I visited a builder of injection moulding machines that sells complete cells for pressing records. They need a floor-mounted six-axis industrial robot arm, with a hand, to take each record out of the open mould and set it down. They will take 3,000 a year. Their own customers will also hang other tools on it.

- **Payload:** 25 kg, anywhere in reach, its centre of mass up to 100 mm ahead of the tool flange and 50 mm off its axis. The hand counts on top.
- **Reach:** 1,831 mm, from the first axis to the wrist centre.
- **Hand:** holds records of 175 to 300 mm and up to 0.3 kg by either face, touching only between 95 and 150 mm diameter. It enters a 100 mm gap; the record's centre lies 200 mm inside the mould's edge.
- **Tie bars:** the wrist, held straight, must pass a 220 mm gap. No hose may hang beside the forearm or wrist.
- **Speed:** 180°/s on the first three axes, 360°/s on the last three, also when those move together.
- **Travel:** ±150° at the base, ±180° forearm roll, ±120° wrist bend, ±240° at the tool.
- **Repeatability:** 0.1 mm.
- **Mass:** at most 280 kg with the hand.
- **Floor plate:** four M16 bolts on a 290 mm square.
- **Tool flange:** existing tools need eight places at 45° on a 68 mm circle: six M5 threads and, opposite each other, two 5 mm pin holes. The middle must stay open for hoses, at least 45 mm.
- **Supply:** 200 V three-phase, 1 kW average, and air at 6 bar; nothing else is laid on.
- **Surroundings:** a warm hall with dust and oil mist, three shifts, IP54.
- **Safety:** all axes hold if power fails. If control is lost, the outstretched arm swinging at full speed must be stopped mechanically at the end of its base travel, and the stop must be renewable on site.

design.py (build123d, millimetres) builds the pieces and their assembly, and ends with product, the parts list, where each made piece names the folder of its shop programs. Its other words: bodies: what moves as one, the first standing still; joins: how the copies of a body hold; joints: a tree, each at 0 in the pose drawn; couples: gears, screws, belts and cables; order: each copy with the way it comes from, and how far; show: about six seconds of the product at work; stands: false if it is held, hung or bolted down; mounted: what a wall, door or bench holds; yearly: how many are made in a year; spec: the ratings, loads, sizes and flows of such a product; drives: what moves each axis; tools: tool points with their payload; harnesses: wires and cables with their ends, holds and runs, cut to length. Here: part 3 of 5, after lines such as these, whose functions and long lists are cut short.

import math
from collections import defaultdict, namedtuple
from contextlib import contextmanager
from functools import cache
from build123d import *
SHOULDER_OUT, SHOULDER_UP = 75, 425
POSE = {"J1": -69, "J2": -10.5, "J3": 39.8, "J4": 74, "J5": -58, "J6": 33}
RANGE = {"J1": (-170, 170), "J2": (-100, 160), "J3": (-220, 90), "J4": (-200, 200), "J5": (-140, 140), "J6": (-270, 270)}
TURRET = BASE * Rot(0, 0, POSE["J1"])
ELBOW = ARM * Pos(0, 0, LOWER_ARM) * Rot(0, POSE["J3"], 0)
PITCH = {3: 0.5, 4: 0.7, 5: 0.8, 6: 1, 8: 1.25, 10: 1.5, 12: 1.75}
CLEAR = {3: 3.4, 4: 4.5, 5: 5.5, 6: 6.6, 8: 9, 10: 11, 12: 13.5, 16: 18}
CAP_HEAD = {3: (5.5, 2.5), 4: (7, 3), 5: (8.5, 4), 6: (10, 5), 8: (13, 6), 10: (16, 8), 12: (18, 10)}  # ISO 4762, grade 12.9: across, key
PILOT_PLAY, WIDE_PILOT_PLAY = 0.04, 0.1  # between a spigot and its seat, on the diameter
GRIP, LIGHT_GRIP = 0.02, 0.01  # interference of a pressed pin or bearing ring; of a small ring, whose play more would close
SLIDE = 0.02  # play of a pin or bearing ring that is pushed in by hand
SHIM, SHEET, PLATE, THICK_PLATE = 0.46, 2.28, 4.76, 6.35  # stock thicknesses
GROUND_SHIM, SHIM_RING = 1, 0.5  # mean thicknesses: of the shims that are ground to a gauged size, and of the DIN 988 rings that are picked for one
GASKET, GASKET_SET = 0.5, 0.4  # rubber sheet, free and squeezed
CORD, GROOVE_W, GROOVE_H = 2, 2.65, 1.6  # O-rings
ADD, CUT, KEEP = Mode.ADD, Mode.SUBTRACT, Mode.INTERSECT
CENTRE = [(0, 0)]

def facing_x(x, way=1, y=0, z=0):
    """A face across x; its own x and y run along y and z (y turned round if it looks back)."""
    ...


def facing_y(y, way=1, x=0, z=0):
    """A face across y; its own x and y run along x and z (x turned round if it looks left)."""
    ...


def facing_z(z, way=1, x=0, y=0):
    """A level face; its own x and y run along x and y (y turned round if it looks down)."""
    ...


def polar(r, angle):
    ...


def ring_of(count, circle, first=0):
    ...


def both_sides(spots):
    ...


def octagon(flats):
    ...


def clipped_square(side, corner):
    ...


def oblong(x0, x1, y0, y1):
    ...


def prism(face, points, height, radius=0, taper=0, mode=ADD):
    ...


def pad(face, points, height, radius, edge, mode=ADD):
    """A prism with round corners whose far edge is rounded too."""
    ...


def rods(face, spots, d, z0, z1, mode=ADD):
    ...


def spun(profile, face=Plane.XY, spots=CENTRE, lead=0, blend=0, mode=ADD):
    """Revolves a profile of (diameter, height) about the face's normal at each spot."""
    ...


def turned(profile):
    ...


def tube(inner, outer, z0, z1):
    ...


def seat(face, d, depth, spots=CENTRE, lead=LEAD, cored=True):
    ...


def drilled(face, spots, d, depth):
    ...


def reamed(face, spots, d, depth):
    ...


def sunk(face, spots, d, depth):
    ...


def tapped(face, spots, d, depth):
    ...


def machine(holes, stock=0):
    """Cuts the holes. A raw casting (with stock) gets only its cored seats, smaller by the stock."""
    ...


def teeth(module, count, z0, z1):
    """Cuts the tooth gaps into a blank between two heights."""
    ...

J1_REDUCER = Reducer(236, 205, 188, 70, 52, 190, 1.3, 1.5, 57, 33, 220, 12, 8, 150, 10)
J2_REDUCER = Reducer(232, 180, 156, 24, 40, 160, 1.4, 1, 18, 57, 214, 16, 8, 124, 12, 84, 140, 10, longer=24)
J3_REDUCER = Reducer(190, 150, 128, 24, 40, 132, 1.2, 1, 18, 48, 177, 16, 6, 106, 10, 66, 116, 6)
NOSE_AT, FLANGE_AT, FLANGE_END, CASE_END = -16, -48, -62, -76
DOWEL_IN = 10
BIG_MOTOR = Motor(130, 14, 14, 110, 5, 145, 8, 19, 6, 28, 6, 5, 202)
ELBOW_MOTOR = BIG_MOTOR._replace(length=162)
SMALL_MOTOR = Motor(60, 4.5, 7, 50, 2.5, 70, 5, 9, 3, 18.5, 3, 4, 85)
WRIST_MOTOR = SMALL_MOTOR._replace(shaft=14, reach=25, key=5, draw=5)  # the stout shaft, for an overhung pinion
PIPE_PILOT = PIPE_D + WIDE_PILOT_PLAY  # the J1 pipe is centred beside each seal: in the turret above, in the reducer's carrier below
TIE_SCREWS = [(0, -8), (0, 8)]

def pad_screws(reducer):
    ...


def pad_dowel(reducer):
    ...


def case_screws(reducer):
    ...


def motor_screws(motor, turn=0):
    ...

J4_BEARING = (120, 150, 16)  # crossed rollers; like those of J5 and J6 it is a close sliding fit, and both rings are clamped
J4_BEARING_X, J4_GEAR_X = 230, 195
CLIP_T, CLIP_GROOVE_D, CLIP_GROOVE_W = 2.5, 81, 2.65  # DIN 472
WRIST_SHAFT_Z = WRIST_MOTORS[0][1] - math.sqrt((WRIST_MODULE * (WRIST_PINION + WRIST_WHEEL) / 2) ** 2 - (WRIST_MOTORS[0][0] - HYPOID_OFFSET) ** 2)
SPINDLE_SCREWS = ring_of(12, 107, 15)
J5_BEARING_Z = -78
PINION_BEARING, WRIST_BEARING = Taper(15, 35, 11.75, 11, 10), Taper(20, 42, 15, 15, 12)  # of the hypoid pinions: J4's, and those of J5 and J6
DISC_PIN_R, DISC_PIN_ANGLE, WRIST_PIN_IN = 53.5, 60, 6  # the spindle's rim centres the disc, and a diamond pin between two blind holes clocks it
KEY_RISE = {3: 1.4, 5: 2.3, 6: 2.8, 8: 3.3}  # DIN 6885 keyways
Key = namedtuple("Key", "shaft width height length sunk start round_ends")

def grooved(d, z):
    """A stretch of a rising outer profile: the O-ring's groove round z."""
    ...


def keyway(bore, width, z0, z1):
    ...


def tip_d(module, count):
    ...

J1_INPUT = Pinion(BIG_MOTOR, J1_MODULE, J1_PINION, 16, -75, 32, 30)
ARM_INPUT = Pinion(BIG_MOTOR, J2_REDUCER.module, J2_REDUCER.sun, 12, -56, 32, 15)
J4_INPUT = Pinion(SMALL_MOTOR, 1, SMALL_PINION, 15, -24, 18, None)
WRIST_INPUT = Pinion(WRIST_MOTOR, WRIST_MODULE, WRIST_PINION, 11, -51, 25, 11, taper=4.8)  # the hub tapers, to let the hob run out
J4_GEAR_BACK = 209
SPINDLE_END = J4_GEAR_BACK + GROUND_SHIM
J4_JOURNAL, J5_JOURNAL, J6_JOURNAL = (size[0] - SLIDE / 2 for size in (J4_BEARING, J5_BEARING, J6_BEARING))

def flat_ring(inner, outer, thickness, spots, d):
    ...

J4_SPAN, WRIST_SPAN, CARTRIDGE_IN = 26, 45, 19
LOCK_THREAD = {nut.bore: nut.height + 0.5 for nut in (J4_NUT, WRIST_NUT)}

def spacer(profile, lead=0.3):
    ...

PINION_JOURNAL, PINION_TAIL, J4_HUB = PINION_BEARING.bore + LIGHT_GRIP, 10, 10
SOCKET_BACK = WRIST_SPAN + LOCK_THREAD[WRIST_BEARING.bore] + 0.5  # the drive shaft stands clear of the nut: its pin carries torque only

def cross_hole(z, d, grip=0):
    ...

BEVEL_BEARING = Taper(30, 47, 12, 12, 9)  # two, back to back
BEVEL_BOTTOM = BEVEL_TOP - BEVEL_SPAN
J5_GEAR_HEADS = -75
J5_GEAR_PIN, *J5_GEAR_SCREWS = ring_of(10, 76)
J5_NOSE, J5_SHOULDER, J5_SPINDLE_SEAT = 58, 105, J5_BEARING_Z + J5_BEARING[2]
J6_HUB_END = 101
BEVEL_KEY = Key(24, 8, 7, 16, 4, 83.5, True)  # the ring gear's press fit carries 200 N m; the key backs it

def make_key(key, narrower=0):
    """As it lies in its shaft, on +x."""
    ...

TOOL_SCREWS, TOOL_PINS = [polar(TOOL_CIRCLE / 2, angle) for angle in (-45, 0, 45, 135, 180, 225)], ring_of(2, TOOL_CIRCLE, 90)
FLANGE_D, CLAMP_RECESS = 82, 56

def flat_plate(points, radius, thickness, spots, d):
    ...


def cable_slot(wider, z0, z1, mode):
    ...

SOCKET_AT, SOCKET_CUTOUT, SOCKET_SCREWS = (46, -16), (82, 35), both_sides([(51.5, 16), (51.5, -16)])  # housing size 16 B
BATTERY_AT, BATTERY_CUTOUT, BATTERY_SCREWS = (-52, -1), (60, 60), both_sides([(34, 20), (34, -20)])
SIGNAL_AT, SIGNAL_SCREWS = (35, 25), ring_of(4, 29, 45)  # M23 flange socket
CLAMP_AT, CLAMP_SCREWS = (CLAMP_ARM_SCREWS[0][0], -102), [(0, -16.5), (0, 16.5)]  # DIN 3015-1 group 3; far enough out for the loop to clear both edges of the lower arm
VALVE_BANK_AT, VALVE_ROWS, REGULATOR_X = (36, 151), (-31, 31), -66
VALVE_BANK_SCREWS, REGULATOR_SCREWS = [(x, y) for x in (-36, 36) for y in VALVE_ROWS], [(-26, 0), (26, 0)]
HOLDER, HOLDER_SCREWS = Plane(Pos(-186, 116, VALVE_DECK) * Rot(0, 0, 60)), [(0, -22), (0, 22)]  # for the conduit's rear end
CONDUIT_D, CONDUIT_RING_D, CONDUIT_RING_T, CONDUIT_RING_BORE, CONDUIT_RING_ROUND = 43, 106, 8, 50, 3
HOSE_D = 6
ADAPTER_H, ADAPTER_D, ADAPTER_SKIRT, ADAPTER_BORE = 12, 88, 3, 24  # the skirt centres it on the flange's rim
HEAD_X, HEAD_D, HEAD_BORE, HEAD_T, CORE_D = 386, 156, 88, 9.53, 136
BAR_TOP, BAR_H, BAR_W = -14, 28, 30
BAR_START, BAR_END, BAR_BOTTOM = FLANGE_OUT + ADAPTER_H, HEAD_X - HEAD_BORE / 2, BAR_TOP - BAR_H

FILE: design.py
ROOT_BOTTOM, GUSSET_FROM, GUSSET_TO = -58, 120, 156
BAR_SCREWS = [*both_sides([(8, BAR_TOP - 9)]), (0, ROOT_BOTTOM + 8)]
ADAPTER_HOLES = [
    seat(facing_z(-ADAPTER_SKIRT, -1), FLANGE_D + PILOT_PLAY, ADAPTER_SKIRT, cored=False),
    seat(facing_z(ADAPTER_H), ADAPTER_BORE, ADAPTER_H + 0.5, lead=1.5, cored=False),
    sunk(facing_z(ADAPTER_H), TOOL_SCREWS, 9, 5.5),
    drilled(facing_z(ADAPTER_H - 5.5), TOOL_SCREWS, CLEAR[5], ADAPTER_H - 5.5),
    reamed(facing_z(ADAPTER_H), TOOL_PINS[:1], 5 - GRIP, ADAPTER_H),
    sunk(facing_z(-ADAPTER_SKIRT, -1), [(x, -y) for x, y in BAR_SCREWS], 10.5, ADAPTER_SKIRT + 6.5),
    drilled(facing_z(6.5, -1), [(x, -y) for x, y in BAR_SCREWS], CLEAR[6], ADAPTER_H - 6.5),
]
HEAD_BOLTS = [(-56, -8), (-56, 8), *(polar(51, angle) for angle in (-120, -60, 0, 60, 120))]  # the first two pass through the bar
SENSOR_SEAT, SENSOR_SCREWS, SENSOR_H, SENSOR_HEADS = facing_z(BAR_BOTTOM, -1, 190), [(-15, 0), (15, 0)], 36, 22


# Each vacuum line passes through the bar, so that the gripper comes off without the arm's hoses: inlet, outlet
def through_the_bar(x, z, side):
    return [facing_y(way * BAR_W / 2, way, x, z) for way in (side, -side)]


BAR_PASSAGES = [
    through_the_bar(140, -36, -1),
    [through_the_bar(214, BAR_TOP - BAR_W / 2, -1)[0], facing_z(BAR_TOP, 1, 214)],
    through_the_bar(244, -32, 1),
    through_the_bar(280, -32, 1),
]
BAR_HOLES = [
    tapped(facing_x(BAR_START, -1), BAR_SCREWS, 6, 17),
    drilled(facing_z(BAR_BOTTOM, -1, HEAD_X), HEAD_BOLTS[:2], CLEAR[5], BAR_H),
    tapped(SENSOR_SEAT, SENSOR_SCREWS, 4, 10),
    *(tapped(face, CENTRE, 5, BAR_W / 2 + 0.5) for passage in BAR_PASSAGES for face in passage),
]
# Two like plates lie on gaskets on both sides of a core, and clamp the bar's end between them. Each groove joins three cups to a port in the core's rim
CUP_CIRCLE, CHANNEL_W, CHANNEL_H, CHANNEL_ARCS = 122, 6.35, 3, [(30, 120), (210, 120)]  # where each starts, and its sweep
CUP_SPOTS = ring_of(6, CUP_CIRCLE, 30)
HEAD_HOLES = [tapped(facing_z(HEAD_T - CHANNEL_H), CUP_SPOTS, 5, HEAD_T - CHANNEL_H), drilled(facing_z(HEAD_T), HEAD_BOLTS, CLEAR[5], HEAD_T)]
UPPER_PORTS, LOWER_PORTS, PORT_FLAT = (130, -100), (100, -130), 1  # degrees round the core; the depth of each one's flat
CORE_PORTS = {angle: Plane(Rot(0, 0, angle) * facing_x(CORE_D / 2 - PORT_FLAT, 1, 0, BAR_H / 2).location) for angle in UPPER_PORTS + LOWER_PORTS}
PORT_SPOTS = [polar(CUP_CIRCLE / 2, angle) for angle in UPPER_PORTS]
CORE_HOLES = [
    drilled(facing_z(BAR_H), HEAD_BOLTS[2:], CLEAR[5], BAR_H),
    *(drilled(face, PORT_SPOTS, 3, BAR_H / 2) for face in (facing_z(BAR_H), facing_z(0, -1))),
    *(tapped(face, CENTRE, 5, 9) for face in CORE_PORTS.values()),
]


def adapter_outline(face=Plane.XY):
    """A disc with a tail that backs the bar's root."""
    corner = Vector(BAR_W / 2, ROOT_BOTTOM)
    x, y = polar(ADAPTER_D / 2, math.degrees(math.atan2(corner.Y, corner.X) + math.acos(ADAPTER_D / 2 / corner.length)))
    with BuildSketch(face) as sketch:
        with BuildLine():
            ThreePointArc((x, y), (0, ADAPTER_D / 2), (-x, y))
            FilletPolyline((-x, y), (-corner.X, corner.Y), corner, (x, y), radius=4)
        make_face()
    return sketch.sketch


def make_gripper_adapter():
    with BuildPart() as adapter:
        extrude(adapter_outline(facing_z(-ADAPTER_SKIRT)), ADAPTER_SKIRT + ADAPTER_H, dir=(0, 0, 1))
        machine(ADAPTER_HOLES)
    return adapter.part


def make_gripper_bar():
    side = [(BAR_START, BAR_TOP), (BAR_START, ROOT_BOTTOM), (GUSSET_FROM, ROOT_BOTTOM), (GUSSET_TO, BAR_BOTTOM), (BAR_END, BAR_BOTTOM), (BAR_END, BAR_TOP)]
    with BuildPart() as bar:
        prism(facing_y(BAR_W / 2, -1), side, BAR_W)
        machine(BAR_HOLES)
    return bar.part


def make_gripper_head():
    with BuildPart() as head:
        spun(tube(HEAD_BORE, HEAD_D, 0, HEAD_T))
        with BuildSketch(facing_z(HEAD_T)):
            for start, sweep in CHANNEL_ARCS:
                SlotArc(Edge.make_circle(CUP_CIRCLE / 2, start_angle=start, end_angle=start + sweep), CHANNEL_W)
        extrude(amount=-CHANNEL_H, mode=CUT)
        machine(HEAD_HOLES)
    return head.part


def core_outline():
    """A ring that is open for the bar, with a flat at each port."""
    with BuildSketch() as sketch:
        Circle(CORE_D / 2)
        Circle(HEAD_BORE / 2, mode=CUT)
        Rectangle(CORE_D, BAR_W + 0.4, align=(Align.MAX, Align.CENTER), mode=CUT)
        fillet([v for v in sketch.vertices() if v.X < 0], 1)
        for angle in CORE_PORTS:
            with PolarLocations(CORE_D / 2, 1, angle):
                Rectangle(2 * PORT_FLAT, 30, mode=CUT)
    return sketch.sketch


def make_head_core():
    with BuildPart() as core:
        extrude(core_outline(), BAR_H, dir=(0, 0, 1))
        machine(CORE_HOLES)
    return core.part


def make_head_gasket():
    with BuildPart() as gasket:
        add(flat_ring(HEAD_BORE, CORE_D, GASKET, HEAD_BOLTS, CLEAR[5]))
        rods(Plane.XY, PORT_SPOTS, 5, 0, GASKET, CUT)
    return gasket.part


# ---------------------------------------------------------------- bought: servo motors
def is_small(motor):
    return motor.side < 100


def motor_inside(motor):
    """Bore of the stator, room for the windings, and where the stack, the brake and the rear bearing lie."""
    return 0.56 * motor.side, 0.86 * motor.side, 0.2 * motor.length, 0.58 * motor.length, 0.72 * motor.length, 0.9 * motor.length


def cap_height(motor):
    return 18 if is_small(motor) else 40


POWER_SOCKET_BACK, ENCODER_SOCKET_UP = 24, 25


def make_motor_stator(motor):
    bore, room, start, end, _, rear = motor_inside(motor)
    journal = motor.shaft + 6
    with BuildPart() as stator:
        prism(Plane.XY, clipped_square(motor.side, motor.corner), motor.flange, 2)
        prism(Plane.XY, octagon(motor.side), motor.length, 2)
        pilot = [(motor.pilot, -motor.pilot_h), *([] if is_small(motor) else grooved(motor.pilot, -motor.pilot_h / 2)), (motor.pilot, 0)]
        spun([(0, -motor.pilot_h), *pilot, (0, 0)])
        rods(Plane.XY, motor_screws(motor), CLEAR[motor.screw], 0, motor.flange, CUT)
        spun([(0, -9), (journal + 1, -9), (journal + 1, 2), (2 * journal, 2), (2 * journal, motor.flange), (room, motor.flange), (room, start), (bore, start), (bore, end), (room, end), (room, rear),
              (2 * journal, rear), (2 * journal, motor.length), (0, motor.length)], mode=CUT)
        if not is_small(motor):  # M23 socket for power and brake
            socket = facing_x(motor.side / 2, 1, 0, motor.length - POWER_SOCKET_BACK)
            prism(socket, oblong(-17, 17, -17, 17), 4, 3)
            rods(socket, CENTRE, 23, 0, 16)
            rods(Plane(Rot(0, 0, 225) * facing_x(motor.side / 2, 1, 0, 38).location), CENTRE, 6, -6, 0, CUT)  # for a lifting eye
    return stator.part


def make_motor_winding(motor):
    bore, room, start, *_ = motor_inside(motor)
    with BuildPart() as winding:
        spun(tube(bore + 3, room - 2, 0, start - motor.flange - 2), blend=motor.side / 30)
    return winding.part


def make_motor_rotor(motor):
    bore, room, start, end, brake, _ = motor_inside(motor)
    journal = motor.shaft + 6
    with BuildPart() as rotor:
        turned([(0, -motor.reach), (motor.shaft, -motor.reach), (motor.shaft, -motor.shoulder), (journal, -motor.shoulder), (journal, start), (bore - 1.5, start), (bore - 1.5, end), (journal, end),
                (journal, brake - 1.5), (room - 8, brake - 1.5), (room - 8, brake - 0.3), (journal, brake - 0.3), (journal, motor.length + 1), (6, motor.length + 1), (6, motor.length + 5),
                (motor.side / 2, motor.length + 5), (motor.side / 2, motor.length + 6), (0, motor.length + 6)])
        prism(facing_z(2 - motor.reach), oblong(0, motor.shaft / 2 + KEY_RISE[motor.key] - 0.2, -motor.key / 2, motor.key / 2), motor.reach - motor.shoulder - 4)
        rods(Plane.XY, CENTRE, motor.draw, -motor.reach, -8 if not is_small(motor) else -5, CUT)
    return rotor.part


def make_motor_brake(motor):
    _, room, _, _, start, end = motor_inside(motor)
    with BuildPart() as brake:
        turned([(motor.shaft + 10, start), (room - 4, start), (room - 4, start + 3), (room - 12, start + 3), (room - 12, start + 4), (room, start + 4), (room, end), (motor.shaft + 10, end)])
    return brake.part


def make_motor_bearing(motor):
    journal = motor.shaft + 6
    with BuildPart() as bearing:
        turned(tube(journal + 0.06, 2 * journal, 0, motor.flange - 2))
    return bearing.part


def make_motor_encoder(motor):
    with BuildPart() as board:
        rods(Plane.XY, CENTRE, 0.58 * motor.side, 8, 9.6)
        for x, y, side in ((0, 0, 9), (10, 6, 4), (-10, -5, 5)):
            prism(facing_z(9.6, 1, x, y), oblong(-side / 2, side / 2, -side / 2, side / 2), 1.5)
    return board.part


SMALL_SOCKETS = {"power": (-7.5, 13.8, 9.6, 9), "encoder": (8.5, 9.9, 6.9, 6)}  # Mini-Fit and Micro-Fit: place, width, height, depth


def small_socket(kind, sideways):
    """The mouth of a small motor's socket, on the cap's end or on its side."""
    across, top = SMALL_SOCKETS[kind][0], cap_height(SMALL_MOTOR)
    return facing_x(SMALL_MOTOR.side / 2, 1, across, top - 9) if sideways else Plane((23.5, across, top), x_dir=(0, 1, 0), z_dir=(0, 0, 1))


def make_motor_cap(motor, sideways=False):
    with BuildPart() as cap:
        if is_small(motor):
            pad(Plane.XY, clipped_square(motor.side, 14), cap_height(motor), 2, 1.5)
            rods(Plane.XY, motor_screws(motor), 9.5, 0, cap_height(motor), CUT)
            for kind, (_, wide, high, deep) in SMALL_SOCKETS.items():
                prism(small_socket(kind, sideways), oblong(-wide / 2, wide / 2, -high / 2, high / 2), -deep, mode=CUT)
            rods(Plane.XY, CENTRE, 0.58 * motor.side, 0, 13, CUT)
        else:
            pad(Plane.XY, octagon(motor.side), 10, 4, 2)
            with BuildPart(mode=ADD) as dome:
                prism(facing_z(9), clipped_square(84, 20), cap_height(motor) - 9, 6, 8)
                fillet(dome.faces().sort_by(Axis.Z)[-1].edges(), 1.5)
            rods(Plane.XY, ring_of(4, 98, 45), 13, 9, 24)
            rods(Plane.XY, ring_of(4, 98, 45), 7, 19, 24, CUT)
            rods(Plane.XY, ring_of(8, 122, 22.5), 6, 7, 10, CUT)
            socket = facing_x(36, 1, 0, ENCODER_SOCKET_UP)  # M12 socket for the encoder
            prism(socket, oblong(-18, 18, -12, 12), 8, 3)
            rods(socket, CENTRE, 12, 0, 17)
            rods(Plane.XY, CENTRE, 0.58 * motor.side, 0, 26, CUT)
    return cap.part


def make_angled_plug(socket_d, deep, d, high, long):
    """A round plug on z = 0 that turns to +x at that height."""
    with BuildPart() as plug:
        turned([(socket_d, 0), (d + 3, 0), (d + 3, deep + 2), (d, deep + 2), (d, high), (0, high), (0, deep), (socket_d, deep)])
        with Locations((0, 0, high)):
            Sphere(d / 2 + 0.5)
        spun([(0, 0), (d - 1, 0), (d - 1, long - 14), (d + 1, long - 14), (d + 1, long - 5), (d - 6, long), (0, long)], facing_x(0, 1, 0, high))
    return plug.part


POWER_PLUG, ENCODER_PLUG = (23, 12, 25, 30, 44), (12, 9, 15, 21, 30)


# ---------------------------------------------------------------- bought: cycloidal reducers
RING_PIN, MAIN_BEARING_W = 5, 12


def disc_thickness(reducer):
    return 11 + reducer.longer / 2


def disc_levels(reducer):
    return [-30 - k * (disc_thickness(reducer) + 1) for k in (1, 2)]


def crank_spots(reducer):
    return ring_of(3, reducer.module * (reducer.sun + reducer.planet))


def post_spots(reducer):
    return ring_of(3, reducer.module * (reducer.sun + reducer.planet), 60)


def make_reducer_case(reducer):
    end, rear = CASE_END - reducer.longer, -55 - reducer.longer
    with BuildPart() as case:
        turned([(reducer.pin_circle + 6, end), (reducer.nose, end), *grooved(reducer.nose, -69), (reducer.nose, FLANGE_END), (reducer.flange, FLANGE_END), (reducer.flange, FLANGE_AT), (reducer.nose, FLANGE_AT),
                (reducer.nose, NOSE_AT), (reducer.pin_circle + 6, NOSE_AT), (reducer.pin_circle + 6, -30), (reducer.pin_circle + 1.5, -30), (reducer.pin_circle + 1.5, rear), (reducer.pin_circle + 6, rear)])
        rods(Plane.XY, ring_of(reducer.pins, reducer.pin_circle), RING_PIN, rear + 0.6, -30.6)
        rods(Plane.XY, case_screws(reducer), reducer.case_screw if reducer is J1_REDUCER else CLEAR[reducer.case_screw], FLANGE_END, FLANGE_AT, CUT)
    return case.part


def make_reducer_carrier(reducer):
    race, rear = reducer.pin_circle - 16, -55 - reducer.longer
    guide = PIPE_PILOT if reducer is J1_REDUCER else reducer.bore
    with BuildPart() as carrier:
        turned([(reducer.bore, -30), (race, -30), (race, -18), (race + 8, -18), (race + 8, -15), (reducer.carrier, -15), (reducer.carrier, 0), (reducer.bore, 0)])
        turned([(guide, rear - 18), (race + 8, rear - 18), (race + 8, rear - MAIN_BEARING_W), (race, rear - MAIN_BEARING_W), (race, rear), (guide, rear)])
        rods(Plane.XY, post_spots(reducer), 24, rear - 1, -29)
        rods(Plane.XY, crank_spots(reducer), tip_d(reducer.module, reducer.planet) + 2, -14, 0, CUT)
        rods(Plane.XY, CENTRE, tip_d(reducer.module, reducer.sun) + 10, -16, 0, CUT)
        rods(Plane.XY, crank_spots(reducer), 20.06, rear - 18, 0, CUT)
        rods(Plane.XY, pad_screws(reducer), reducer.pad_screw, -20, 0, CUT)
        if reducer.dowel:
            rods(Plane.XY, [pad_dowel(reducer)], reducer.dowel - GRIP, -DOWEL_IN, 0, CUT)
    return carrier.part


def make_reducer_crank(reducer):
    with BuildPart() as crank:
        rods(Plane.XY, CENTRE, tip_d(reducer.module, reducer.planet), -13, -3)
        teeth(reducer.module, reducer.planet, -13, -3)
        rods(Plane.XY, CENTRE, 20, -72 - reducer.longer, -13)
        for side, z in zip((1, -1), disc_levels(reducer)):
            rods(Plane.XY, [(side * reducer.throw, 0)], 27, z - 0.5 - 0.4 * (side < 0), z + disc_thickness(reducer) + 0.5 + 0.4 * (side > 0))
    return crank.part


def make_reducer_disc(reducer, side):
    """One lobe fewer than the case has pins; the second disc stands half a turn from the first."""
    def flank(angle):
        pin = Vector(polar(reducer.pin_circle / 2, angle)) - polar(reducer.throw, reducer.pins * angle)
        outward = Vector(polar(reducer.pin_circle / 2, angle)) - polar(reducer.throw * reducer.pins, reducer.pins * angle)
        return (pin - outward.normalized() * (RING_PIN / 2 + 0.12)) * side

    lobe = 360 / (reducer.pins - 1)
    with BuildPart() as disc:
        with BuildSketch():
            with BuildLine():
                for k in range(reducer.pins - 1):
                    for a, b in ((-0.1, 0.1), (0.1, 0.26), (0.26, 0.74), (0.74, 0.9)):
                        ThreePointArc(*(flank(lobe * (k + part)) for part in (a, (a + b) / 2, b)))
            make_face()
            Circle(reducer.bore / 2 + 2, mode=CUT)
        extrude(amount=disc_thickness(reducer), dir=(0, 0, 1))
        rods(Plane.XY, crank_spots(reducer), 27.06, 0, disc_thickness(reducer), CUT)
        rods(Plane.XY, post_spots(reducer), 25 + 2 * reducer.throw, 0, disc_thickness(reducer), CUT)
    return disc.part


def make_reducer_bearing(reducer):
    with BuildPart() as bearing:
        turned(tube(reducer.pin_circle - 15.94, reducer.pin_circle + 6, 0.04, MAIN_BEARING_W - 0.04))
    return bearing.part


# ---------------------------------------------------------------- bought: hypoid sets
# J5: 2 and 48 teeth, 7.6 degrees of lead, 77% efficient at a friction of 0.05. J6: 4 and 52 teeth, 21 degrees, 90%
Head = namedtuple("Head", "d start length")  # a pinion's teeth: pitch diameter, and where they lie ahead of the front bearing
J4_HEAD, J5_HEAD, J6_HEAD = Head(16, 7, 16), Head(18, 20, 13), Head(14, 37.5, 13)
J5_GEAR_Z, J6_GEAR_Z = (WRIST_SHAFT_Z + head.d / 2 + 0.1 for head in (J5_HEAD, J6_HEAD))
J5_NECK = [(27, 6), (24, 9), (24, 15)]
J6_NECK = [*J5_NECK, (16.5, 20), (16.5, 35.5)]  # it passes under the J5 ring
J4_KEY = Key(PINION_BEARING.bore, 5, 5, 9, 3, 0.5 - J4_SPAN - J4_HUB, False)


def make_j4_ring_gear():
    shoulder = J4_BEARING_X - GROUND_SHIM
    with BuildPart() as gear:
        turned([(119, J4_GEAR_X), (152, J4_GEAR_X), (152, 210), (132, 214), (132, shoulder), (J4_BEARING[0] + SLIDE, shoulder), (J4_BEARING[0] + SLIDE, J4_GEAR_BACK), (96, J4_GEAR_BACK), (96, 201.5), (119, 201.5)])
        rods(Plane.XY, SPINDLE_SCREWS, CLEAR[6], J4_GEAR_X, SPINDLE_END, CUT)
    return gear.part


def make_j5_ring_gear():
    """Its hub is the journal of the J5 bearing."""
    top, shoulder, web = J5_SPINDLE_SEAT - GROUND_SHIM, J5_BEARING_Z - GROUND_SHIM, J5_GEAR_HEADS - 6
    with BuildPart() as gear:
        turned([(J5_NOSE, web), (90, web), (94, J5_GEAR_Z), (116, J5_GEAR_Z), (116, -83.5), (110, -81.5), (J5_SHOULDER + 2, shoulder), (J5_JOURNAL, shoulder), (J5_JOURNAL, top), (J5_NOSE, top)])
        rods(Plane.XY, J5_GEAR_SCREWS, 10.5, web, J5_GEAR_HEADS, CUT)
        rods(Plane.XY, J5_GEAR_SCREWS, CLEAR[6], web, top, CUT)
        rods(Plane.XY, [J5_GEAR_PIN], 6 + SLIDE, top - WRIST_PIN_IN, top, CUT)
    return gear.part


def make_j6_ring_gear():
    back, recess = BEVEL_BOTTOM - SHIM_RING, BEVEL_BEARING.bore + 0.4
    with BuildPart() as gear:
        turned([(BEVEL_KEY.shaft, -J6_HUB_END), (44, -J6_HUB_END), (44, J6_GEAR_Z), (86, J6_GEAR_Z), (86, back), (recess, back), (recess, back - 1), (BEVEL_KEY.shaft, back - 1)])
        keyway(BEVEL_KEY.shaft, BEVEL_KEY.width, -J6_HUB_END, back)
    return gear.part


def pinion_journal(bore, nut_at):
    """From the thread's end to the front bearing."""
    return [(bore, -nut_at - LOCK_THREAD[bore]), (bore, 0.3 - nut_at), (bore + LIGHT_GRIP, 0.3 - nut_at)]


def make_j4_hypoid_pinion():
    journal, nose = pinion_journal(PINION_BEARING.bore, J4_SPAN + J4_HUB), J4_HEAD.start + J4_HEAD.length
    with BuildPart() as pinion:
        turned([(0, journal[0][1]), *journal, (PINION_JOURNAL, 0), (22, 0), (22, 2.5), (J4_HEAD.d, 4), (J4_HEAD.d, nose), (0, nose)])
        add(make_key(J4_KEY, GRIP), mode=CUT)
    return pinion.part


def make_wrist_hypoid_pinion(head, neck):
    """With a tail for the drive shaft, and a round undercut at the shoulder, DIN 509 F."""
    journal, nose = pinion_journal(WRIST_BEARING.bore, WRIST_SPAN), head.start + head.length
    tail = [(0, -SOCKET_BACK - 18), (PINION_TAIL, -SOCKET_BACK - 18), (PINION_TAIL, journal[0][1])]
    with BuildPart() as pinion:
        turned([*tail, *journal, (journal[-1][0], SHIM_RING), (neck[0][0], SHIM_RING), *neck, (head.d, head.start), (head.d, nose), (0, nose)])
        with Locations((0, 0, SHIM_RING - 0.7)):
            Torus(WRIST_BEARING.bore / 2 + 0.65, 1, mode=CUT)
        machine([cross_hole(-SOCKET_BACK - 9, PINION_TAIL)])
    return pinion.part


# ---------------------------------------------------------------- bought: standard parts
def make_bearing_ring(size, outer):
    """The balls or rollers are one rib on the outer ring, which runs in the inner ring's raceway"""
    bore, outside, width = size
    land, track, seat_d = bore + 0.32 * (outside - bore) + 0.1 * outer, bore + 0.2 * (outside - bore) + 0.1 * outer, outside if outer else bore
    with BuildPart() as ring:
        spun([(seat_d, 0), (land, 0), (land, 0.3 * width), (track, 0.5 * width), (land, 0.7 * width), (land, width), (seat_d, width)], lead=0.6 * outer)
    return ring.part


def make_taper_ring(size, outer):
    """The cone's large face lies on z = 0; the rollers are one body with the cone"""
    wall, mouth = size.outside - size.bore, size.width - size.cup

    def race(z):
        return size.outside - wall * (0.2 + 0.25 * (z - mouth) / size.cup) - 0.1 * (not outer), z

    rib, toe, end = size.bore + 0.42 * wall, size.bore + 0.28 * wall, size.cone - 1
    cup = [race(mouth), (size.outside, mouth), (size.outside, size.width), race(size.width)]
    cone = [(size.bore, 0), (rib, 0), (rib, mouth), race(mouth), race(end), (toe, end), (toe, size.cone), (size.bore, size.cone)]
    return spacer(cup if outer else cone)


def make_lock_nut(size):
    with BuildPart() as nut:
        spun([(size.bore, 0), (size.face, 0), (size.outside, 1), (size.outside, size.height), (size.bore, size.height)])
        with PolarLocations(size.outside / 2, 4):
            Box(4, 4, 2 * size.height, mode=CUT)
    return nut.part


def make_circlip():
    """As it lies in its groove."""
    with BuildPart() as clip:
        rods(Plane.XY, CENTRE, CLIP_GROOVE_D, 0, CLIP_T)
        rods(Plane.XY, [(0, 1.5)], 71, 0, CLIP_T, CUT)
        rods(Plane.XY, both_sides([(13, 34.4)]), 7, 0, CLIP_T)
        rods(Plane.XY, both_sides([(13, 34.4)]), 3, 0, CLIP_T, CUT)
        prism(Plane.XY, oblong(-10, 10, 0, 50), CLIP_T, mode=CUT)
    return clip.part


def make_lip_seal(size):
    """As sold: the rim is larger than its seat, the lip smaller than its shaft."""
    shaft, outside, width = size
    wall, rim, lip = (outside - shaft) / 2, outside + 0.3, shaft - 1.3
    with BuildPart() as seal:
        spun([(shaft + 1, 0), (rim, 0), (rim, width), (outside - 0.5 * wall, width), (outside - 0.5 * wall, 1.5), (shaft + 0.7 * wall, 1.5), (shaft + 0.6 * wall, width - 1), (shaft + 1, width - 1), (lip, width - 2), (lip, width - 3)])
    return seal.part


def make_o_ring(bore_d):
    """As it lies in a groove, against a bore of that size."""
    with BuildPart() as ring:
        Torus(bore_d / 2 - GROOVE_H + CORD / 2, CORD / 2)
    return ring.part


def key_socket(top, flats, depth):
    prism(facing_z(top), ring_of(6, flats / math.cos(math.pi / 6)), -depth, mode=CUT)


def make_cap_screw(d, length):
    head, key = CAP_HEAD[d]
    with BuildPart() as screw:
        spun([(0, -length), (d - 1, -length), (d, 0.5 - length), (d, 0), (head, 0), (head, 0.9 * d), (head - 0.2 * d, d), (0, d)])
        key_socket(d, key, 0.55 * d)
    return screw.part


def make_button_screw(d, length):
    head = d * (1.9 if d < 6 else 1.75)
    with BuildPart() as screw:
        spun([(0, -length), (d - 1, -length), (d, 0.5 - length), (d, 0), (head, 0), (head, 0.08 * d), (1.6 * d, 0.3 * d), (0.8 * d, 0.55 * d), (0, 0.55 * d)])
        key_socket(0.55 * d, 0.6 * d, 0.35 * d)
    return screw.part


def make_screw_plug():
    with BuildPart() as plug:
        turned([(0, -8), (8, -8), (8, 0), (12, 0), (12, 3), (0, 3)])
        key_socket(3, 4, 4)
    return plug.part


def make_washer(inner, outer, thickness):
    with BuildPart() as washer:
        spun(tube(inner, outer, 0, thickness))
    return washer.part

def make_dowel(d, length):
    with BuildPart() as pin:
        rods(Plane.XY, CENTRE, d, 0, length)
        chamfer(pin.edges().filter_by(GeomType.CIRCLE), 0.1 * d)
    return pin.part


DIAMOND_PLAY = 0.1  # it only clocks the part: the screws carry the torque, and mastering takes out the play


def make_diamond_pin(d, half):
    """Round below z = 0, where it is pressed in; above, it is ground smaller, and bears only on two lands that look along y."""
    with BuildPart() as pin:
        add(make_dowel(d, 2 * half).moved(Pos(0, 0, -half)))
        with BuildSketch():
            Circle(d)
            Polygon((0.4 * d, 0), (0, 0.8 * d), (-0.4 * d, 0), (0, -0.8 * d), align=None, mode=CUT)
        extrude(amount=half, mode=CUT)
        spun(tube(d - DIAMOND_PLAY, 2 * d, 0, half), mode=CUT)
    return pin.part


def make_edge_trim():
    """Lines an arm cover's slot, and nips the sheet."""
    with BuildPart() as trim:
        cable_slot(4, -1.2, SHEET + 1.2, ADD)
        cable_slot(5, 0.15, SHEET - 0.15, CUT)
        cable_slot(0, 0, SHEET, ADD)
        cable_slot(-1.5, -2, SHEET + 2, CUT)
        split(bisect_by=facing_y(-36))
    return trim.part


def make_eye_bolt():
    with BuildPart() as eye:
        spun([(0, -17), (9, -17), (10, -16.5), (10, 0), (25, 0), (25, 4), (17, 8), (0, 8)])
        with Locations(facing_y(0, 1, 0, 22.5)):
            Torus(17.5, 5)
    return eye.part


# ---------------------------------------------------------------- bought: the panel's fittings
CELL_D, CELL_L = 26, 50
CELL_SPOTS = ring_of(4, 28 * math.sqrt(2), 45)


INSERT_OUTLINE = oblong(-40, 40, -16.5, 16.5)


def make_base_socket():
    with BuildPart() as socket:
        prism(Plane.XY, oblong(-56.5, 56.5, -21.5, 21.5), 4, 3)
        prism(Plane.XY, oblong(-46.5, 46.5, -21.5, 21.5), 28, 4)
        prism(facing_z(28), oblong(-43, 43, -18, 18), -14, 3, mode=CUT)
        prism(Plane.XY, INSERT_OUTLINE, 14, 3, mode=CUT)
        rods(facing_y(0, 1, 0, 18), [(-32, 0), (32, 0)], 6, 21, 26)
        rods(facing_y(0, 1, 0, 18), [(-32, 0), (32, 0)], 6, -26, -21)
        rods(Plane.XY, SOCKET_SCREWS, CLEAR[4], 0, 4, CUT)
    return socket.part


def make_socket_insert():
    with BuildPart() as insert:
        prism(facing_z(-10), INSERT_OUTLINE, 32, 3)
    return insert.part


def make_signal_socket():
    with BuildPart() as socket:
        add(flat_plate(oblong(-13.5, 13.5, -13.5, 13.5), 3, 3, SIGNAL_SCREWS, 3.2))
        turned([(0, -14), (19.6, -14), (19.6, 8), (23, 8), (23, 20), (19, 20), (19, 10), (0, 10)])
    return socket.part


def make_battery_case():
    with BuildPart() as case:
        prism(Plane.XY, oblong(-39, 39, -33, 33), 3, 4)
        prism(Plane.XY, oblong(-29.5, 29.5, -29.5, 29.5), -CELL_L, 4)
        rods(Plane.XY, CELL_SPOTS, CELL_D + 0.6, 3 - CELL_L, 3, CUT)
        rods(Plane.XY, BATTERY_SCREWS, CLEAR[4], 0, 3, CUT)
    return case.part


def make_battery_lid():
    with BuildPart() as lid:
        pad(Plane.XY, oblong(-39, 39, -33, 33), 4, 4, 1)
        rods(Plane.XY, BATTERY_SCREWS, CLEAR[4], 0, 4, CUT)
    return lid.part


def make_cell():
    with BuildPart() as cell:
        turned([(0, 0), (CELL_D, 0), (CELL_D, CELL_L - 1.5), (7, CELL_L - 1.5), (7, CELL_L), (0, CELL_L)])
    return cell.part


def make_air_port():
    with BuildPart() as port:
        turned(tube(HOSE_D, 14, -PLATE - 14, 14))
        prism(Plane.XY, ring_of(6, 19.6), 6)
        rods(Plane.XY, CENTRE, HOSE_D, 0, 6, CUT)
    return port.part


def make_nut(d, flats, height):
    with BuildPart() as nut:
        prism(Plane.XY, ring_of(6, flats / math.cos(math.pi / 6)), height)
        rods(Plane.XY, CENTRE, d, 0, height, CUT)
    return nut.part


# ---------------------------------------------------------------- bought: holders of cables and hoses
CLAMP_HALF, CLAMP_BORE, CLAMP_COVER_T = 18, 22, 3  # DIN 3015-1 group 3
HOLDER_UP, HOLDER_W = 28, 20


def make_clamp_half():
    """The cable lies along x, in its upper face."""
    with BuildPart() as half:
        add(flat_plate(oblong(-15, 15, -25, 25), 3, CLAMP_HALF, CLAMP_SCREWS, CLEAR[6]))
        spun([(0, -15), (CLAMP_BORE + 3, -15), (CLAMP_BORE, -12), (CLAMP_BORE, 12), (CLAMP_BORE + 3, 15), (0, 15)], facing_x(0, 1, 0, CLAMP_HALF), mode=CUT)
    return half.part


def make_clamp_cover():
    return flat_plate(oblong(-15, 15, -24, 24), 3, CLAMP_COVER_T, CLAMP_SCREWS, CLEAR[6])


def make_conduit_holder():
    face = facing_x(-HOLDER_W / 2, 1, 0, HOLDER_UP)
    with BuildPart() as holder:
        prism(face, oblong(-HOLDER_UP, HOLDER_UP, -HOLDER_UP, 4), HOLDER_W, 1)
        rods(face, CENTRE, CONDUIT_D + 8, 0, HOLDER_W)
        spun([(0, 0), (CONDUIT_D + 3, 0), (CONDUIT_D - 0.4, 4), (CONDUIT_D - 0.4, HOLDER_W - 4), (CONDUIT_D + 3, HOLDER_W), (0, HOLDER_W)], face, mode=CUT)
        rods(Plane.XY, HOLDER_SCREWS, 4, 0, 10, CUT)
    return holder.part


# ---------------------------------------------------------------- bought: the gripper's pneumatics
# Along each of the bank's two stations: the valve with its coil in front, the ejector with its vacuum switch behind
BANK_HALF, BANK_SIDE, NODE_W = 52, 49, 14
VALVE_H, COIL_X, EJECTOR_STEP, EJECTOR_H, SWITCH_X = 30, 26, 38, 54, -40
REGULATOR_SIDE, REGULATOR_IN, REGULATOR_OUT, KNOB_SEAT = 40, 20, 42, 66
FILTER_D, FILTER_OUT, FILTER_IN, FILTER_FORK = 20, -44, 54, (-6.5, 6.5)
CLIP_BAND, CLIP_REACH = 1.5, 17


def make_valve_bank():
    with BuildPart() as bank:
        prism(Plane.XY, oblong(-BANK_HALF, BANK_HALF, -BANK_SIDE, BANK_SIDE), 6, 2)
        pad(Plane.XY, oblong(-BANK_HALF, 0, -BANK_SIDE - NODE_W, 2 - BANK_SIDE), 78, 2, 1)  # the serial link's node
        for y in VALVE_ROWS:
            station = facing_z(0, 1, 0, y)
            pad(station, oblong(10, BANK_HALF, -16, 16), VALVE_H, 2, 1)
            pad(station, oblong(-30, 6, -15, 15), EJECTOR_STEP, 2, 1)
            pad(station, oblong(-BANK_HALF, -24, -16, 16), EJECTOR_H, 2, 1)
            spun([(0, 0), (9, 0), (9, 28), (14, 28), (14, 33), (0, 33)], station.offset(VALVE_H), [(COIL_X, 0)], lead=1)  # the coil's core and nut
        for face in BANK_PORTS.values():
            rods(face, CENTRE, 5, -7, 0, CUT)
        rods(Plane.XY, VALVE_BANK_SCREWS, 4, 0, 12, CUT)
    return bank.part


BANK_PORTS = {
    "supply": facing_z(EJECTOR_STEP, 1, -6, VALVE_ROWS[1] + 6),
    "onward": facing_z(EJECTOR_STEP, 1, -6, VALVE_ROWS[0] + 6),
    "blow-off": facing_z(VALVE_H, 1, 45, VALVE_ROWS[1]),
    **{f"vacuum {k}": facing_x(BANK_HALF, 1, y + 7, 12) for k, y in enumerate(VALVE_ROWS)},
    **{f"exhaust {k}": facing_x(BANK_HALF, 1, y - 7, 22) for k, y in enumerate(VALVE_ROWS)},
}


def make_valve_coil():
    with BuildPart() as coil:
        pad(Plane.XY, oblong(-15, 11, -12, 12), 28, 3, 1.5)
        rods(Plane.XY, CENTRE, 9, 0, 28, CUT)
    return coil.part


def make_vacuum_switch():
    with BuildPart() as switch:
        pad(Plane.XY, oblong(-12, 16, -14, 14), 18, 3, 1.5)
        pad(Plane.XY, oblong(-12, 4, -10, 10), 32, 3, 2)
    return switch.part


def make_silencer():
    with BuildPart() as silencer:
        spun([(0, -5), (5, -5), (5, 0), (10, 0), (10, 4), (7, 15), (0, 15)])
        prism(Plane.XY, ring_of(6, 12.7), 4)
    return silencer.part


def regulator_port(z):
    return facing_x(-REGULATOR_SIDE / 2, -1, 0, z)


def make_regulator():
    """Its gauge looks to the left; inlet and outlet are behind."""
    half = REGULATOR_SIDE / 2
    with BuildPart() as regulator:
        prism(Plane.XY, oblong(-31, 31, -14, 14), 10, 3)
        pad(facing_z(10), oblong(-half, half, -half, half), 42, 4, 2)
        turned([(0, 52), (32, 52), (28, KNOB_SEAT), (0, KNOB_SEAT)])
        spun([(0, 0), (12, 0), (12, 3), (27, 3), (27, 13), (23, 13), (23, 12), (0, 12)], facing_y(half, 1, 0, 38), lead=1)
        for z in (REGULATOR_IN, REGULATOR_OUT):
            rods(regulator_port(z), CENTRE, 5, -7, 0, CUT)
        rods(Plane.XY, REGULATOR_SCREWS, 4, 0, 10, CUT)
    return regulator.part


def make_regulator_knob():
    with BuildPart() as knob:
        spun([(0, 0), (29, 0), (27, 21), (23, 24), (0, 24)])
        rods(Plane.XY, ring_of(12, 30, 15), 4, 4, 25, CUT)
    return knob.part


def make_vacuum_filter():
    """Along z: the outlet, the bowl between its two caps, and a fork for two hoses."""
    with BuildPart() as body:
        spun([(0, FILTER_OUT), (14, FILTER_OUT), (14, -36), (22, -36), (22, -22), (FILTER_D, -22), (FILTER_D, 22), (22, 22), (22, 34), (16, 34), (16, 40), (0, 40)], lead=1)
        spun([(0, 37), (12, 37), (12, FILTER_IN), (0, FILTER_IN)], spots=[(x, 0) for x in FILTER_FORK], lead=1)
        rods(Plane.XY, [(x, 0) for x in FILTER_FORK], HOSE_D, FILTER_IN - 12, FILTER_IN, CUT)
        rods(Plane.XY, CENTRE, HOSE_D, FILTER_OUT, FILTER_OUT + 12, CUT)
    return body.part


def make_filter_clip():
    """Its tab lies on z = 0 round the screw, its loop along x."""
    loop = facing_x(0, 1, CLIP_REACH, FILTER_D / 2 + CLIP_BAND)
    with BuildPart() as clip:
        prism(Plane.XY, oblong(-5, 5, -5, CLIP_REACH), 2 * CLIP_BAND)
        rods(loop, CENTRE, FILTER_D + 2 * CLIP_BAND, -5, 5)
        rods(loop, CENTRE, FILTER_D, -5, 5, CUT)
        rods(Plane.XY, CENTRE, CLEAR[3], 0, 2 * CLIP_BAND, CUT)
    return clip.part


def make_sensor():
    with BuildPart() as sensor:
        pad(Plane.XY, oblong(-30, 30, -12, 12), SENSOR_H, 3, 2)
        rods(Plane.XY, SENSOR_SCREWS, CLEAR[4], 0, SENSOR_HEADS, CUT)
        rods(Plane.XY, SENSOR_SCREWS, 8, SENSOR_HEADS, SENSOR_H, CUT)
    return sensor.part


def make_elbow_fitting():
    with BuildPart() as fitting:
        turned([(0, -5), (5, -5), (5, 0), (10, 0), (10, 14), (0, 14)])
        spun([(0, -7), (12, -7), (12, 20), (HOSE_D, 20), (HOSE_D, 8), (0, 8)], facing_x(0, 1, 0, 11), lead=1)
        rods(Plane.XY, CENTRE, 2.5, -5, 13, CUT)
        rods(facing_x(0, 1, 0, 11), CENTRE, 3, -2, 9, CUT)
    return fitting.part


def make_cup_stem():
    with BuildPart() as stem:
        spun([(2.5, -5), (5, -5), (5, 0), (6, 0), (6, 7), (6.8, 7), (6, 9), (2.5, 9)], lead=0.3)
        prism(Plane.XY, ring_of(6, 11.5), 4)
        rods(Plane.XY, CENTRE, 2.5, 0, 4, CUT)
    return stem.part


CUP_NECK = [(3, 9), (5.8, 9), (5.8, 4), (13, 4), (13, 9)]


def make_suction_cup():
    with BuildPart() as cup:
        spun([*CUP_NECK, (16, 12), (13, 15), (16, 18), (13, 21), (17, 26), (15, 26), (3, 20)])
    return cup.part


def make_flat_cup():
    with BuildPart() as cup:
        spun([*CUP_NECK, (19, 13), (17, 13), (3, 10.5)])
    return cup.part


# ---------------------------------------------------------------- pieces
YELLOW, CHARCOAL, BLACK_STEEL, HARD_ANODISED = "#e6b40f paint", "#2b2b2d paint", "blackened steel", "#6b665e anodised aluminium"
CAST_ALLOY, BAR_ALLOY, SHEET_ALLOY = "aluminium A356", "aluminium 6061-T6", "aluminium 5052-H32"
GEAR_STEEL, SHAFT_STEEL, MILD_STEEL, SHEET_STEEL = "case-hardening steel 16MnCr5", "alloy steel 42CrMo4", "mild steel S235", "steel DC01"
MADE = {
    "Base": ("cast iron", "#4b4b4c paint"),
    "Base cover": (SHEET_STEEL, "zinc steel"),
    "Connector panel": (MILD_STEEL, "#4b4b4c paint"),
    "Panel gasket": ("rubber NBR", "black rubber"),
    "Encoder board": ("FR4", "green plastic"),
    "J1 table": ("ductile iron", BLACK_STEEL),
    "Centre gear": (GEAR_STEEL, "steel"),
    "J1 pinion": (GEAR_STEEL, "steel"),
    "J1 pipe": (MILD_STEEL, "chrome"),
    "J1 pipe flange": (MILD_STEEL, "chrome"),
    "Pipe grommet": ("rubber NBR", "black rubber"),
    "Pipe bung": ("rubber NBR", "black rubber"),
    "Turret": ("ductile iron", YELLOW),
    "Motor plate": (BAR_ALLOY, "aluminium"),
    "Input gear": (GEAR_STEEL, "steel"),
    "Lower arm": (CAST_ALLOY, YELLOW),
    "Arm cover": (SHEET_STEEL, YELLOW),
    "Stop bush": ("steel C45", BLACK_STEEL),
    "Bumper": ("rubber NBR", "black rubber"),
    "Tie bracket": (SHEET_STEEL, "zinc steel"),
    "Tie angle": (SHEET_STEEL, "zinc steel"),
    "Elbow housing": (CAST_ALLOY, YELLOW),
    "Elbow cover": ("ABS", "#1d1d1f plastic"),
    "Notch seal": ("foam", "black foam"),
    "Motor guard": (SHEET_ALLOY, YELLOW),
    "Valve bracket": (SHEET_ALLOY, "aluminium"),
    "J4 spindle": (SHAFT_STEEL, BLACK_STEEL),
    "J4 bearing ring": (MILD_STEEL, "steel"),
    "Pinion cartridge": ("steel C45", "steel"),
    "Inner spacer": (MILD_STEEL, "steel"),
    "Short spacer": (MILD_STEEL, "steel"),
    "J4 wheel": (GEAR_STEEL, "steel"),
    "J4 pinion": (GEAR_STEEL, "steel"),
    "J4 motor plate": (BAR_ALLOY, "aluminium"),
    "J4 gasket": ("rubber NBR", "black rubber"),
    "Rear cover": (CAST_ALLOY, CHARCOAL),
    "J4 pipe": (MILD_STEEL, "nickel"),
    "J4 pipe flange": (MILD_STEEL, "nickel"),
    "Pipe collar": ("foam", "black foam"),
    "Forearm": (CAST_ALLOY, YELLOW),
    "Forearm cover": ("aluminium A380", YELLOW),
    "Forearm gasket": ("rubber NBR", "black rubber"),
    "Wrap": ("fabric", "#b08334 fabric"),
    "Wrist motor plate": (BAR_ALLOY, "aluminium"),
    "Wrist pinion": (GEAR_STEEL, "steel"),
    "Wrist wheel": (GEAR_STEEL, "steel"),
    "Drive shaft": (SHAFT_STEEL, "steel"),
    "Pinion sleeve": (MILD_STEEL, "steel"),
    "Long spacer": (MILD_STEEL, "steel"),
    "Bearing clamp": ("steel C45", "steel"),
    "Wrist beam": (CAST_ALLOY, CHARCOAL),
    "J5 spindle": (SHAFT_STEEL, "steel"),
    "Bevel spacer": (MILD_STEEL, "steel"),
    "J5 bearing ring": (MILD_STEEL, "steel"),
    "J5 gasket": ("rubber NBR", "black rubber"),
    "J5 cover": (SHEET_STEEL, CHARCOAL),
    "J5 bevel gear": (SHAFT_STEEL, "steel"),
    "Tilting body": (CAST_ALLOY, CHARCOAL),
    "J6 bevel gear": (SHAFT_STEEL, "steel"),
    "J6 shim": (SHEET_STEEL, "steel"),
    "J6 cap": (BAR_ALLOY, CHARCOAL),
    "Flange shaft": (SHAFT_STEEL, "nickel"),
    "Conduit ring": ("acetal (POM)", "black plastic"),
    "Line clamp": ("rubber NBR", "black rubber"),
    "Gripper adapter": (BAR_ALLOY, HARD_ANODISED),
    "Gripper bar": (BAR_ALLOY, HARD_ANODISED),
    "Gripper head": (BAR_ALLOY, HARD_ANODISED),
    "Head gasket": ("rubber NBR", "black rubber"),
    "Stop blade": ("structural steel S355", BLACK_STEEL),
    "Stop dog": ("wear steel 450 HB", BLACK_STEEL),
    "Cartridge shim": (SHEET_STEEL, "steel"),
    "J4 gear shim": (SHEET_STEEL, "steel"),
    "J4 spindle shim": (SHEET_STEEL, "steel"),
    "J5 gear shim": (SHEET_STEEL, "steel"),
    "J5 spindle shim": (SHEET_STEEL, "steel"),
    "Head core": ("acetal (POM)", "black plastic"),
    "Clamp arm": (MILD_STEEL, CHARCOAL),
    "Conduit guide": ("acetal (POM)", "black plastic"),
    "Axis angle": (SHEET_STEEL, "zinc steel"),
}
pieces = {name: {"folder": name.lower().replace(" ", "_"), "material": material, "finish": finish} for name, (material, finish) in MADE.items()}
shapes = {}  # how each bought piece is modelled


def buy(name, what, make, *sizes, **facts):
    pieces[name], shapes[name] = {"bought": what, **facts}, (make, sizes)
    return name


def threads_at(spots, d, z0, z1, male=False, pitch=None):
    return [{"male": male, "d": d, "pitch": pitch or PITCH[d], "from": [x, y, z0], "to": [x, y, z1]} for x, y in spots]


# ---------------------------------------------------------------- fitting: each call places a piece and is a step of the order
# Screws go in with thread locker, which also seals those that reach a bath. The faces under the small motors, the wrist motor plate's pad, and those
# from the J4 spindle to the tilting body that must sit metal to metal, get anaerobic flange sealant. Neither is drawn, nor are oil and grease
places, bodies, joins, joints, couples, drives = defaultdict(list), {"base": []}, [], [], [], []
benches = [[]]  # the order of assembly, and the groups that are being built aside
OVER = Rot(180, 0, 0)


def point(place, x=0, y=0, z=0):
    return [round(v, 3) for v in (place * Pos(x, y, z)).position]


def way(place, x=0, y=0, z=1):
    return [round(v, 6) for v in (place * Pos(x, y, z)).position - place.position]


def up(z):
    return Pos(0, 0, z)


def turn(angle):
    return Rot(0, 0, angle)


def copy(piece, body, place):
    places[piece].append(place)
    bodies.setdefault(body, []).append(f"{piece}-{len(places[piece])}")
    return bodies[body][-1]


def put(names, place, travel, aside=None):
    """They come in along the place's z, from below if travel is negative; before that from aside, where something overhangs."""
    route = {"path": [way(place, z=travel), aside]} if aside else {"from": way(place, z=math.copysign(1, travel)), "travel": abs(travel)}
    benches[-1].append({"put": names, **route})


def fit(piece, body, place, travel, pressed=None):
    name = copy(piece, body, place)
    put([name], place, travel)
    if pressed:
        joins.append([name, pressed, "press"])
    return name


@contextmanager
def group(name, place, travel, aside=None):
    """What is fitted within is built aside, and then comes in as one."""
    benches.append([])
    yield
    steps = benches.pop()
    benches[-1].append({"group": name, "steps": steps})
    put([f"@{name}"], place, travel, aside)


def screws(d, length, body, place, spots, button=False, bright=False, aside=None, sunk_by=0):
    kind, standard, make = ("Button screw", "ISO7380", make_button_screw) if button else ("Screw", "ISO4762", make_cap_screw)
    piece = buy(f"{kind} M{d}x{length}" + " plated" * bright, f"{standard} M{d}x{length}", make, d, length, finish="zinc steel" if bright else BLACK_STEEL)
    names = [copy(piece, body, place * Pos(x, y)) for x, y in spots]
    for lot in ([name] for name in names) if aside else [names]:
        put(lot, place, length + 2 + sunk_by, aside)
    return names


def dowels(d, length, body, at, travel, pressed, hard=False):
    what, facts = (f"hardened dowel pin ISO 8734 {d}x{length}", {"material": "bearing steel 100Cr6", "finish": "steel"}) if hard else (f"ISO2338 {d}x{length}", {})
    piece = buy(f"Dowel {d}x{length}", what, make_dowel, d, length, **facts)
    for place in at:
        fit(piece, body, place, travel, pressed)


def diamond_pin(d, half, body, face, spot, pressed):
    """Clocks a part that a spigot in the middle of the face centres; it is relieved toward that spigot."""
    piece = buy(f"Diamond pin {d}x{2 * half}", f"hardened locating pin {d}x{2 * half} with diamond end {d - DIAMOND_PLAY:g}", make_diamond_pin, d, half, material="bearing steel 100Cr6", finish="steel")
    fit(piece, body, face * Pos(*spot) * turn(math.degrees(math.atan2(spot[1], spot[0]))), 25, pressed)


def bearing(number, size, place, travel, outer, inner, suffix=""):
    """Outer and inner: the body of that ring, and the copy that it is pressed into or onto; None where it slides in and is clamped or floats."""
    kind, make = {"R": ("crossed roller", make_bearing_ring), "6": ("deep groove ball", make_bearing_ring), "3": ("tapered roller", make_taper_ring)}[number[0]]
    what = "{} bearing {} {}x{}x{}".format(kind, number + suffix, *size)
    rings = []
    for side, (body, host) in (("outer", outer), ("inner", inner)):
        rings.append(copy(buy(f"Bearing {number} {side} ring", what, make, size, side == "outer", material="bearing steel 100Cr6", finish="steel"), body, place))
        if host:
            joins.append([rings[-1], host, "press"])
    put(rings, place, travel)


def seal(size, body, place, travel, host):
    """All but the 60 x 75 are slim sections that the seal maker moulds to order."""
    piece = buy("Lip seal {}x{}x{}".format(*size), "radial lip seal {}x{}x{} NBR".format(*size), make_lip_seal, size, material="rubber NBR", finish="black rubber")
    fit(piece, body, place, travel, host)


def o_ring(bore_d, body, place, travel):
    size = f"{bore_d - 2 * GROOVE_H:g}x{CORD}"
    fit(buy(f"O-ring {bore_d:.0f}", f"ORING {size}", make_o_ring, bore_d, material="rubber NBR"), body, place, travel)


def screw_plug(body, place):
    piece = buy("Screw plug", "screw plug M8 with bonded seal", make_screw_plug, material="steel", finish=BLACK_STEEL, threads=threads_at(CENTRE, 8, 0, -8, True))
    fit(piece, body, place, 15)


def lock_nut(size, body, place):
    what = f"bearing lock nut DIN 981 KM {size.number}, M{size.bore}x1, pre-coated with thread locker"
    fit(buy(size.piece, what, make_lock_nut, size, material="steel", finish="steel", threads=threads_at(CENTRE, size.bore, 0, size.height, pitch=1)), body, place, 30)


def shim_ring(piece, bore, outside, body, place, travel):
    fit(buy(piece, f"shim ring DIN 988 {bore}x{outside}x{SHIM_RING}, picked from a set graded by 0.02", make_washer, bore + 0.1, outside, SHIM_RING, material="steel", finish="steel"), body, place, travel)


def washers(body, place, spots, travel):
    for spot in spots:
        fit(buy("Washer M5", "ISO7089 M5", make_washer, 5.3, 10, 1), body, place * Pos(*spot), travel)


def bumper(body, place):
    with group(f"{body} stop", place, 30):
        fit("Bumper", body, place, -30, fit("Stop bush", body, place, 30))
    screws(10, 25, body, place, CENTRE)


def elbow_fitting(place, body="flange"):
    piece = buy("Elbow fitting", "push-in swivel elbow M5 for 6 mm hose", make_elbow_fitting, material="PBT-GF30", finish="#d6cbb0 plastic", threads=threads_at(CENTRE, 5, 0, -5, True))
    return fit(piece, body, place, 12), place


def port_threads(faces):
    return [{"male": False, "d": 5, "pitch": PITCH[5], "from": point(face.location), "to": point(face.location, z=-7)} for face in faces]


def tie_bracket(body, place, piece="Tie bracket", length=10, aside=None):
    name = copy(piece, body, place)
    put([name], place, 12, aside)
    screws(5, length, body, place * up(SHEET), TIE_SCREWS, button=True)
    return name, place


def earth_point(body, place):
    fit(buy("Earth lock washer", "toothed lock washer DIN 6798 A M5", make_washer, 5.3, 10, 0.6, material="steel", finish="zinc steel"), body, place, 15)
    return fit(buy("Earth screw", "ISO4762 M5x8", make_cap_screw, 5, 8, finish="zinc steel"), body, place * up(0.6), 10)


def hinge(name, on, moves, place, axis=None, ratio=1):
    """An axis, or a part that makes so many turns to one of that axis."""
    joints.append({"name": name, "type": "hinge", "on": on, "moves": moves, "at": point(place), "axis": way(place)})
    axis = axis or name
    if axis in RANGE:
        joints[-1]["range"] = sorted(round(ratio * (end - POSE[axis]), 1) for end in RANGE[axis])


def follows(follower, driver, ratio, between, **more):
    couples.append({"follows": follower, "drive": driver, "ratio": ratio, "between": between, **more})


def in_mesh(bearing_to_mate, tooth_at, count, mate_count):
    """Where a tooth of the mate stands, if one of this gear stands at that angle."""
    return bearing_to_mate + 180 + 180 / mate_count - (tooth_at - bearing_to_mate) * count / mate_count


MOTORS = {
    BIG_MOTOR: ("Main motor", "AC servo motor 130 frame 12 N m 2.5 kW 200 V 4500 rpm with shaft seal, brake, absolute encoder and thermal protector", 14000),
    ELBOW_MOTOR: ("Elbow motor", "AC servo motor 130 frame 8 N m 2 kW 200 V 5000 rpm with shaft seal, brake, absolute encoder and thermal protector", 10000),
    SMALL_MOTOR: ("Roll motor", "AC servo motor 60 frame 1.4 N m 0.5 kW 200 V 5000 rpm with sealed 9 mm shaft, brake, absolute encoder and thermal protector", 1600),
    WRIST_MOTOR: ("Wrist motor", "AC servo motor 60 frame 1.4 N m 0.5 kW 200 V 5000 rpm with sealed 14 mm shaft, brake, absolute encoder and thermal protector", 1600),
}


def motor(axis, pinion_piece, pinion, size, body, place, tooth_at):
    """A motor with its pinion; gives the names of stator, rotor, cap and pinion."""
    kind, what, grams = MOTORS[size]
    _, _, start, end, _, rear = motor_inside(size)
    spinner, sideways, back = f"{axis} rotor", axis == "J4", place * up(size.length)

    def part(name, make, share, finish, on, at, *more, **facts):
        return copy(buy(f"{kind} {name}", what, make, size, *more, grams=round(grams * share), finish=finish, **{"material": "steel", **facts}), on, at)

    stator = part("stator", make_motor_stator, 0.52, "#232325 paint", body, place)
    rotor = part("rotor", make_motor_rotor, 0.21, "steel", spinner, place * turn(tooth_at), threads=threads_at(CENTRE, size.draw, -size.reach, -5 if is_small(size) else -8))
    cap = part("cap", make_motor_cap, 0.022, "#b8261c plastic", body, back, sideways, material="PBT-GF30")
    inside = [
        *(part("winding", make_motor_winding, 0.035, "copper", body, at, material="copper") for at in (place * up(start) * OVER, place * up(end))),
        *(part("bearing", make_motor_bearing, 0.01, "steel", body, place * up(z)) for z in (2, rear)),
        part("brake", make_motor_brake, 0.155, "zinc steel", body, place),
        part("encoder", make_motor_encoder, 0.003, "green plastic", body, back, material="FR4"),
    ]
    put([stator, rotor, cap, *inside], place, 50)
    if not is_small(size):
        o_ring(size.pilot, body, place * up(-size.pilot_h / 2), -40)
    gear = fit(pinion_piece, spinner, place * turn(tooth_at), -30)
    length = {J1_INPUT: 60, ARM_INPUT: 45, J4_INPUT: 16, WRIST_INPUT: 40}[pinion]
    screws(size.draw, length, spinner, place * up(pinion.end) * OVER, CENTRE, button=pinion is WRIST_INPUT)
    hinge(spinner, body, spinner, place)
    motors[axis] = Fitted(stator, rotor, cap, gear, place, body)
    return motors[axis]


Fitted = namedtuple("Fitted", "stator rotor cap pinion place body")
motors = {}
REDUCERS = {"J1": (J1_REDUCER, "hollow cycloidal reducer 980 N m", 14500), "J2": (J2_REDUCER, "cycloidal reducer 1600 N m", 17000), "J3": (J3_REDUCER, "cycloidal reducer 600 N m", 8500)}


SENSE = {"J1": -1, "J2": 1, "J3": -1}  # which way the case turns against the carrier


def crank_turn(axis):
    return SENSE[axis] * POSE[axis] * REDUCERS[axis][0].pins


def reducer(axis, place, case_body, carrier_body):
    size, what, grams = REDUCERS[axis]

    def part(name, make, share, body, at, *more, finish="steel", **facts):
        return copy(buy(f"{axis} reducer {name}", what, make, size, *more, grams=round(grams * share), material="bearing steel 100Cr6", finish=finish, **facts), body, at)

    case_threads = threads_at(case_screws(size), size.case_screw, FLANGE_END, FLANGE_AT) if size is J1_REDUCER else []
    case = part("case", make_reducer_case, 0.25, case_body, place * turn(SENSE[axis] * POSE[axis]), finish=BLACK_STEEL, threads=case_threads)
    parts = [case, part("carrier", make_reducer_carrier, 0.39, carrier_body, place, threads=threads_at(pad_screws(size), size.pad_screw, 0, -20))]
    parts += [part("main bearing", make_reducer_bearing, 0.035, case_body, place * up(z)) for z in (-30, -67 - size.longer)]
    cranks, discs, ratio = [], [], SENSE[axis] * size.pins
    for k, spot in enumerate(crank_spots(size), 1):
        cranks.append(part("crank", make_reducer_crank, 0.03, f"{axis} crank {k}", place * Pos(*spot) * turn(crank_turn(axis))))
        hinge(f"{axis} crank {k}", carrier_body, f"{axis} crank {k}", place * Pos(*spot, -22), axis, ratio)
    for letter, side, z in zip("AB", (1, -1), disc_levels(size)):
        name, at = f"{axis} disc {letter}", place * Pos(*polar(side * size.throw, crank_turn(axis)), z)
        discs.append(part(f"disc {letter}", make_reducer_disc, 0.1, name, at, side))
        hinge(name, f"{axis} crank 1", name, at * Pos(*crank_spots(size)[0], disc_thickness(size) / 2), axis, -ratio)
        follows(name, axis, -ratio, [discs[-1], parts[SENSE[axis] < 0]], unit=True)
    for k, crank in enumerate(cranks, 1):
        follows(f"{axis} crank {k}", f"{axis} disc A", -1, [crank, discs[0]], unit=True)
    put(parts + cranks + discs, place, 90)


def sun_tooth(axis):
    size = REDUCERS[axis][0]
    return in_mesh(180, crank_turn(axis), size.planet, size.sun)


def drive(axis, rated, peak, speed, **more):
    drives.append({"joint": axis, "by": [motors[axis].stator, motors[axis].rotor], "rated": rated, "peak": peak, "speed": speed, "brake": True, **more})


J2_AXIS = TURRET * facing_y(0, 1, SHOULDER_OUT, SHOULDER_UP).location
J3_AXIS = ELBOW * facing_y(0).location
